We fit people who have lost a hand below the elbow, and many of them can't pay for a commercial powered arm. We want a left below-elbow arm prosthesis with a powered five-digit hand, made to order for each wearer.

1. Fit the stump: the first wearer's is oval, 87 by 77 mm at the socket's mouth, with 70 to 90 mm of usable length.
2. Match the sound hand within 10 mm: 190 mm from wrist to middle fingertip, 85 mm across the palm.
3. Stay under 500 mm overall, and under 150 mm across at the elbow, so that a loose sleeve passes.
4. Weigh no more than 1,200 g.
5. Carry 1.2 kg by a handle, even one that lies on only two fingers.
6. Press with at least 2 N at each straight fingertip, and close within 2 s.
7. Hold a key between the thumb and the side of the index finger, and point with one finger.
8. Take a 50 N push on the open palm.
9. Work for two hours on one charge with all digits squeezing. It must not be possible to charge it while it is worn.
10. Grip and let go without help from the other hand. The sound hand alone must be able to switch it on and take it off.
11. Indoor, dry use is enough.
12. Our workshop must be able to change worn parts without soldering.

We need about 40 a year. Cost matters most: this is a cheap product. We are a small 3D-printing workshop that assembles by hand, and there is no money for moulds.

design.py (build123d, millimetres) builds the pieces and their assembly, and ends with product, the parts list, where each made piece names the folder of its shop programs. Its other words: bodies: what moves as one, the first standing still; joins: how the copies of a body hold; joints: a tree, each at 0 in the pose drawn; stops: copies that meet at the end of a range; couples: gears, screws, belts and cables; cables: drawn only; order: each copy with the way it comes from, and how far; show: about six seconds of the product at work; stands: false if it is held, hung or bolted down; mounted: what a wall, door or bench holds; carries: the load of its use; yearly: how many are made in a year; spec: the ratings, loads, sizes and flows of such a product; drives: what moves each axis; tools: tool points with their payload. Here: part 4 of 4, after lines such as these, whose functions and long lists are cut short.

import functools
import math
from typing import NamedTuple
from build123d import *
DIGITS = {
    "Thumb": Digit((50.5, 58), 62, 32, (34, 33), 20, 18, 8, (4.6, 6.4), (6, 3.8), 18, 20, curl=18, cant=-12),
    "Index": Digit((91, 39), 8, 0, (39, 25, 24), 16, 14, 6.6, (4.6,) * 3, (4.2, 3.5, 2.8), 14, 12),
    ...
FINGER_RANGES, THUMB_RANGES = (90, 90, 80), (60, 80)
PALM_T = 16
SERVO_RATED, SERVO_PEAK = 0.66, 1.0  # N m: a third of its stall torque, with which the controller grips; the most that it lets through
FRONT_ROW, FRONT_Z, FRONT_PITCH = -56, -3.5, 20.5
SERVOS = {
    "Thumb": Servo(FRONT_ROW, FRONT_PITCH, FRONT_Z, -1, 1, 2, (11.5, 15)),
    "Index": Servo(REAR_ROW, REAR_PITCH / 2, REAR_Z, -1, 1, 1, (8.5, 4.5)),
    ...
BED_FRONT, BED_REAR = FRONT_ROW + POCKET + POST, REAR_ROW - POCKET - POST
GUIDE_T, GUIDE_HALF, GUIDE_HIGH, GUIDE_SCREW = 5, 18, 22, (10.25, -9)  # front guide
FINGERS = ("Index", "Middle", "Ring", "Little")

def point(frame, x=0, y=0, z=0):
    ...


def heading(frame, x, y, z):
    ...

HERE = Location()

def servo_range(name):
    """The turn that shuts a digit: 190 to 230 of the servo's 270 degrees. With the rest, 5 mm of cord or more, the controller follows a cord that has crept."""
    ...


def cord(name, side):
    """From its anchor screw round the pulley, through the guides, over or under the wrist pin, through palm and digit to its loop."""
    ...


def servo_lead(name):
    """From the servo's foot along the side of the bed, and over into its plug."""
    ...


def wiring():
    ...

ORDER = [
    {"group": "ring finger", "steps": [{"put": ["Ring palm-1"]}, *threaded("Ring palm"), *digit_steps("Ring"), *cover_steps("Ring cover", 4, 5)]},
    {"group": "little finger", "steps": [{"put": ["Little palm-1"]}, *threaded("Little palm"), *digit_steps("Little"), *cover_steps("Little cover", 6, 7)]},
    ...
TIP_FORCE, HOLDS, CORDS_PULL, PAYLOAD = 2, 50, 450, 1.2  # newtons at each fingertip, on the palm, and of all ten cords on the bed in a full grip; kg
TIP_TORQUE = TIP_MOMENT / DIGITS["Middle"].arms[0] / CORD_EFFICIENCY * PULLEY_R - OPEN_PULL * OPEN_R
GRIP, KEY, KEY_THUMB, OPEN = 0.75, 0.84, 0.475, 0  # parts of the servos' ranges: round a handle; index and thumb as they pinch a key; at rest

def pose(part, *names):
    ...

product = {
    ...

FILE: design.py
    # Supply rails
    #   7.4 V, 10 A: battery, XT30 pair, fuse 10 A, rocker switch, the drive's XT30 pair, regulator; 0.75 mm2 silicone wire throughout, which the fuse protects. The switch cuts all drives.
    #   6 V, 12 A: regulator to the controller board's terminal, its rail switch, and a resettable fuse and shunt for each of five servo headers; 2.3 A each at stall.
    #   3.3 V, 30 mA: the board's own regulator, for the microcontroller and the signal module.
    # Each servo has its driver and potentiometer inside, and takes 6 V and pulses by its flat lead from its header. There are no brakes.
    # By its shunt the controller finds that a digit has met its object, and squeezes for a second at the rated torque: 0.86 A in the motor, 1.9 W. Then it halves the current, to 0.5 W:
    # friction in gears and liners now works for the grip, and 0.42 of the squeeze's current keeps the pulley from turning back. The front servos settle 20 K over the room.
    # Three electrodes reach the signal module by white leads; its grey cable brings the envelope to the controller.
    # The yellow wire brings the switched battery voltage to the controller, and the blue pair the thermistor on the middle servo.
    # Below 7 V, or above 55 C on that servo, it sounds its buzzer and keeps the grip, but takes no new one; it opens the rail switch once the wearer has let go, or half an hour later, at 6.6 V.
    "cables": [*[cord(name, side) for name in DIGITS for side in (1, -1)], *[core for name in SERVOS for core in servo_lead(name)], *wiring()],
    "order": ORDER,
    "show": [
        {"move": pose(KEY, "Index"), "seconds": 0.8},
        {"move": pose(KEY_THUMB, "Thumb"), "seconds": 0.6},  # key pinch, pad on pad
        {"move": pose(OPEN, "Thumb", "Index"), "seconds": 0.8},
        {"move": {**pose(0.4, "Thumb"), **pose(GRIP, *FINGERS)}, "seconds": 1.2},  # power grip
        {"move": pose(OPEN, "Index"), "seconds": 0.7},  # point
        {"move": pose(0.65, "Thumb"), "seconds": 0.5},
        {"move": pose(OPEN, "Thumb"), "seconds": 0.6},
        {"move": pose(OPEN, *FINGERS), "seconds": 0.9},
    ],
    "carries": [{"on": ["Palm-1"], "newtons": HOLDS}],
    "stands": False,
    "mounted": ["Socket-1"],  # worn on the stump, not bolted down
    "spec": {"grams": 1100, "volts": 7.4, "watts": 9, "run_hours": 2,  # the mass is an estimate; power and hours are with all five digits squeezing, and holding or a day's mixed use takes a third of that power
             "loads": [{"on": "Palm-1", "newtons": HOLDS, "way": heading(HERE, 0, 0, -1), "at": point(HERE, 70, 25, PALM_T / 2)},
                       {"on": "Front guide-1", "newtons": CORDS_PULL, "way": heading(HERE, 0.85, 0, -0.53), "at": point(HERE, BED_FRONT + GUIDE_T, 0, FRONT_Z)}],
             "work": [{"drive": "middle servo", "by": "motor", "out": "middle knuckle", "travel": FINGER_RANGES[0], "newtons": round(TIP_TORQUE * servo_range("Middle") / FINGER_RANGES[0]), "rated": 1000 * SERVO_RATED}]},
}
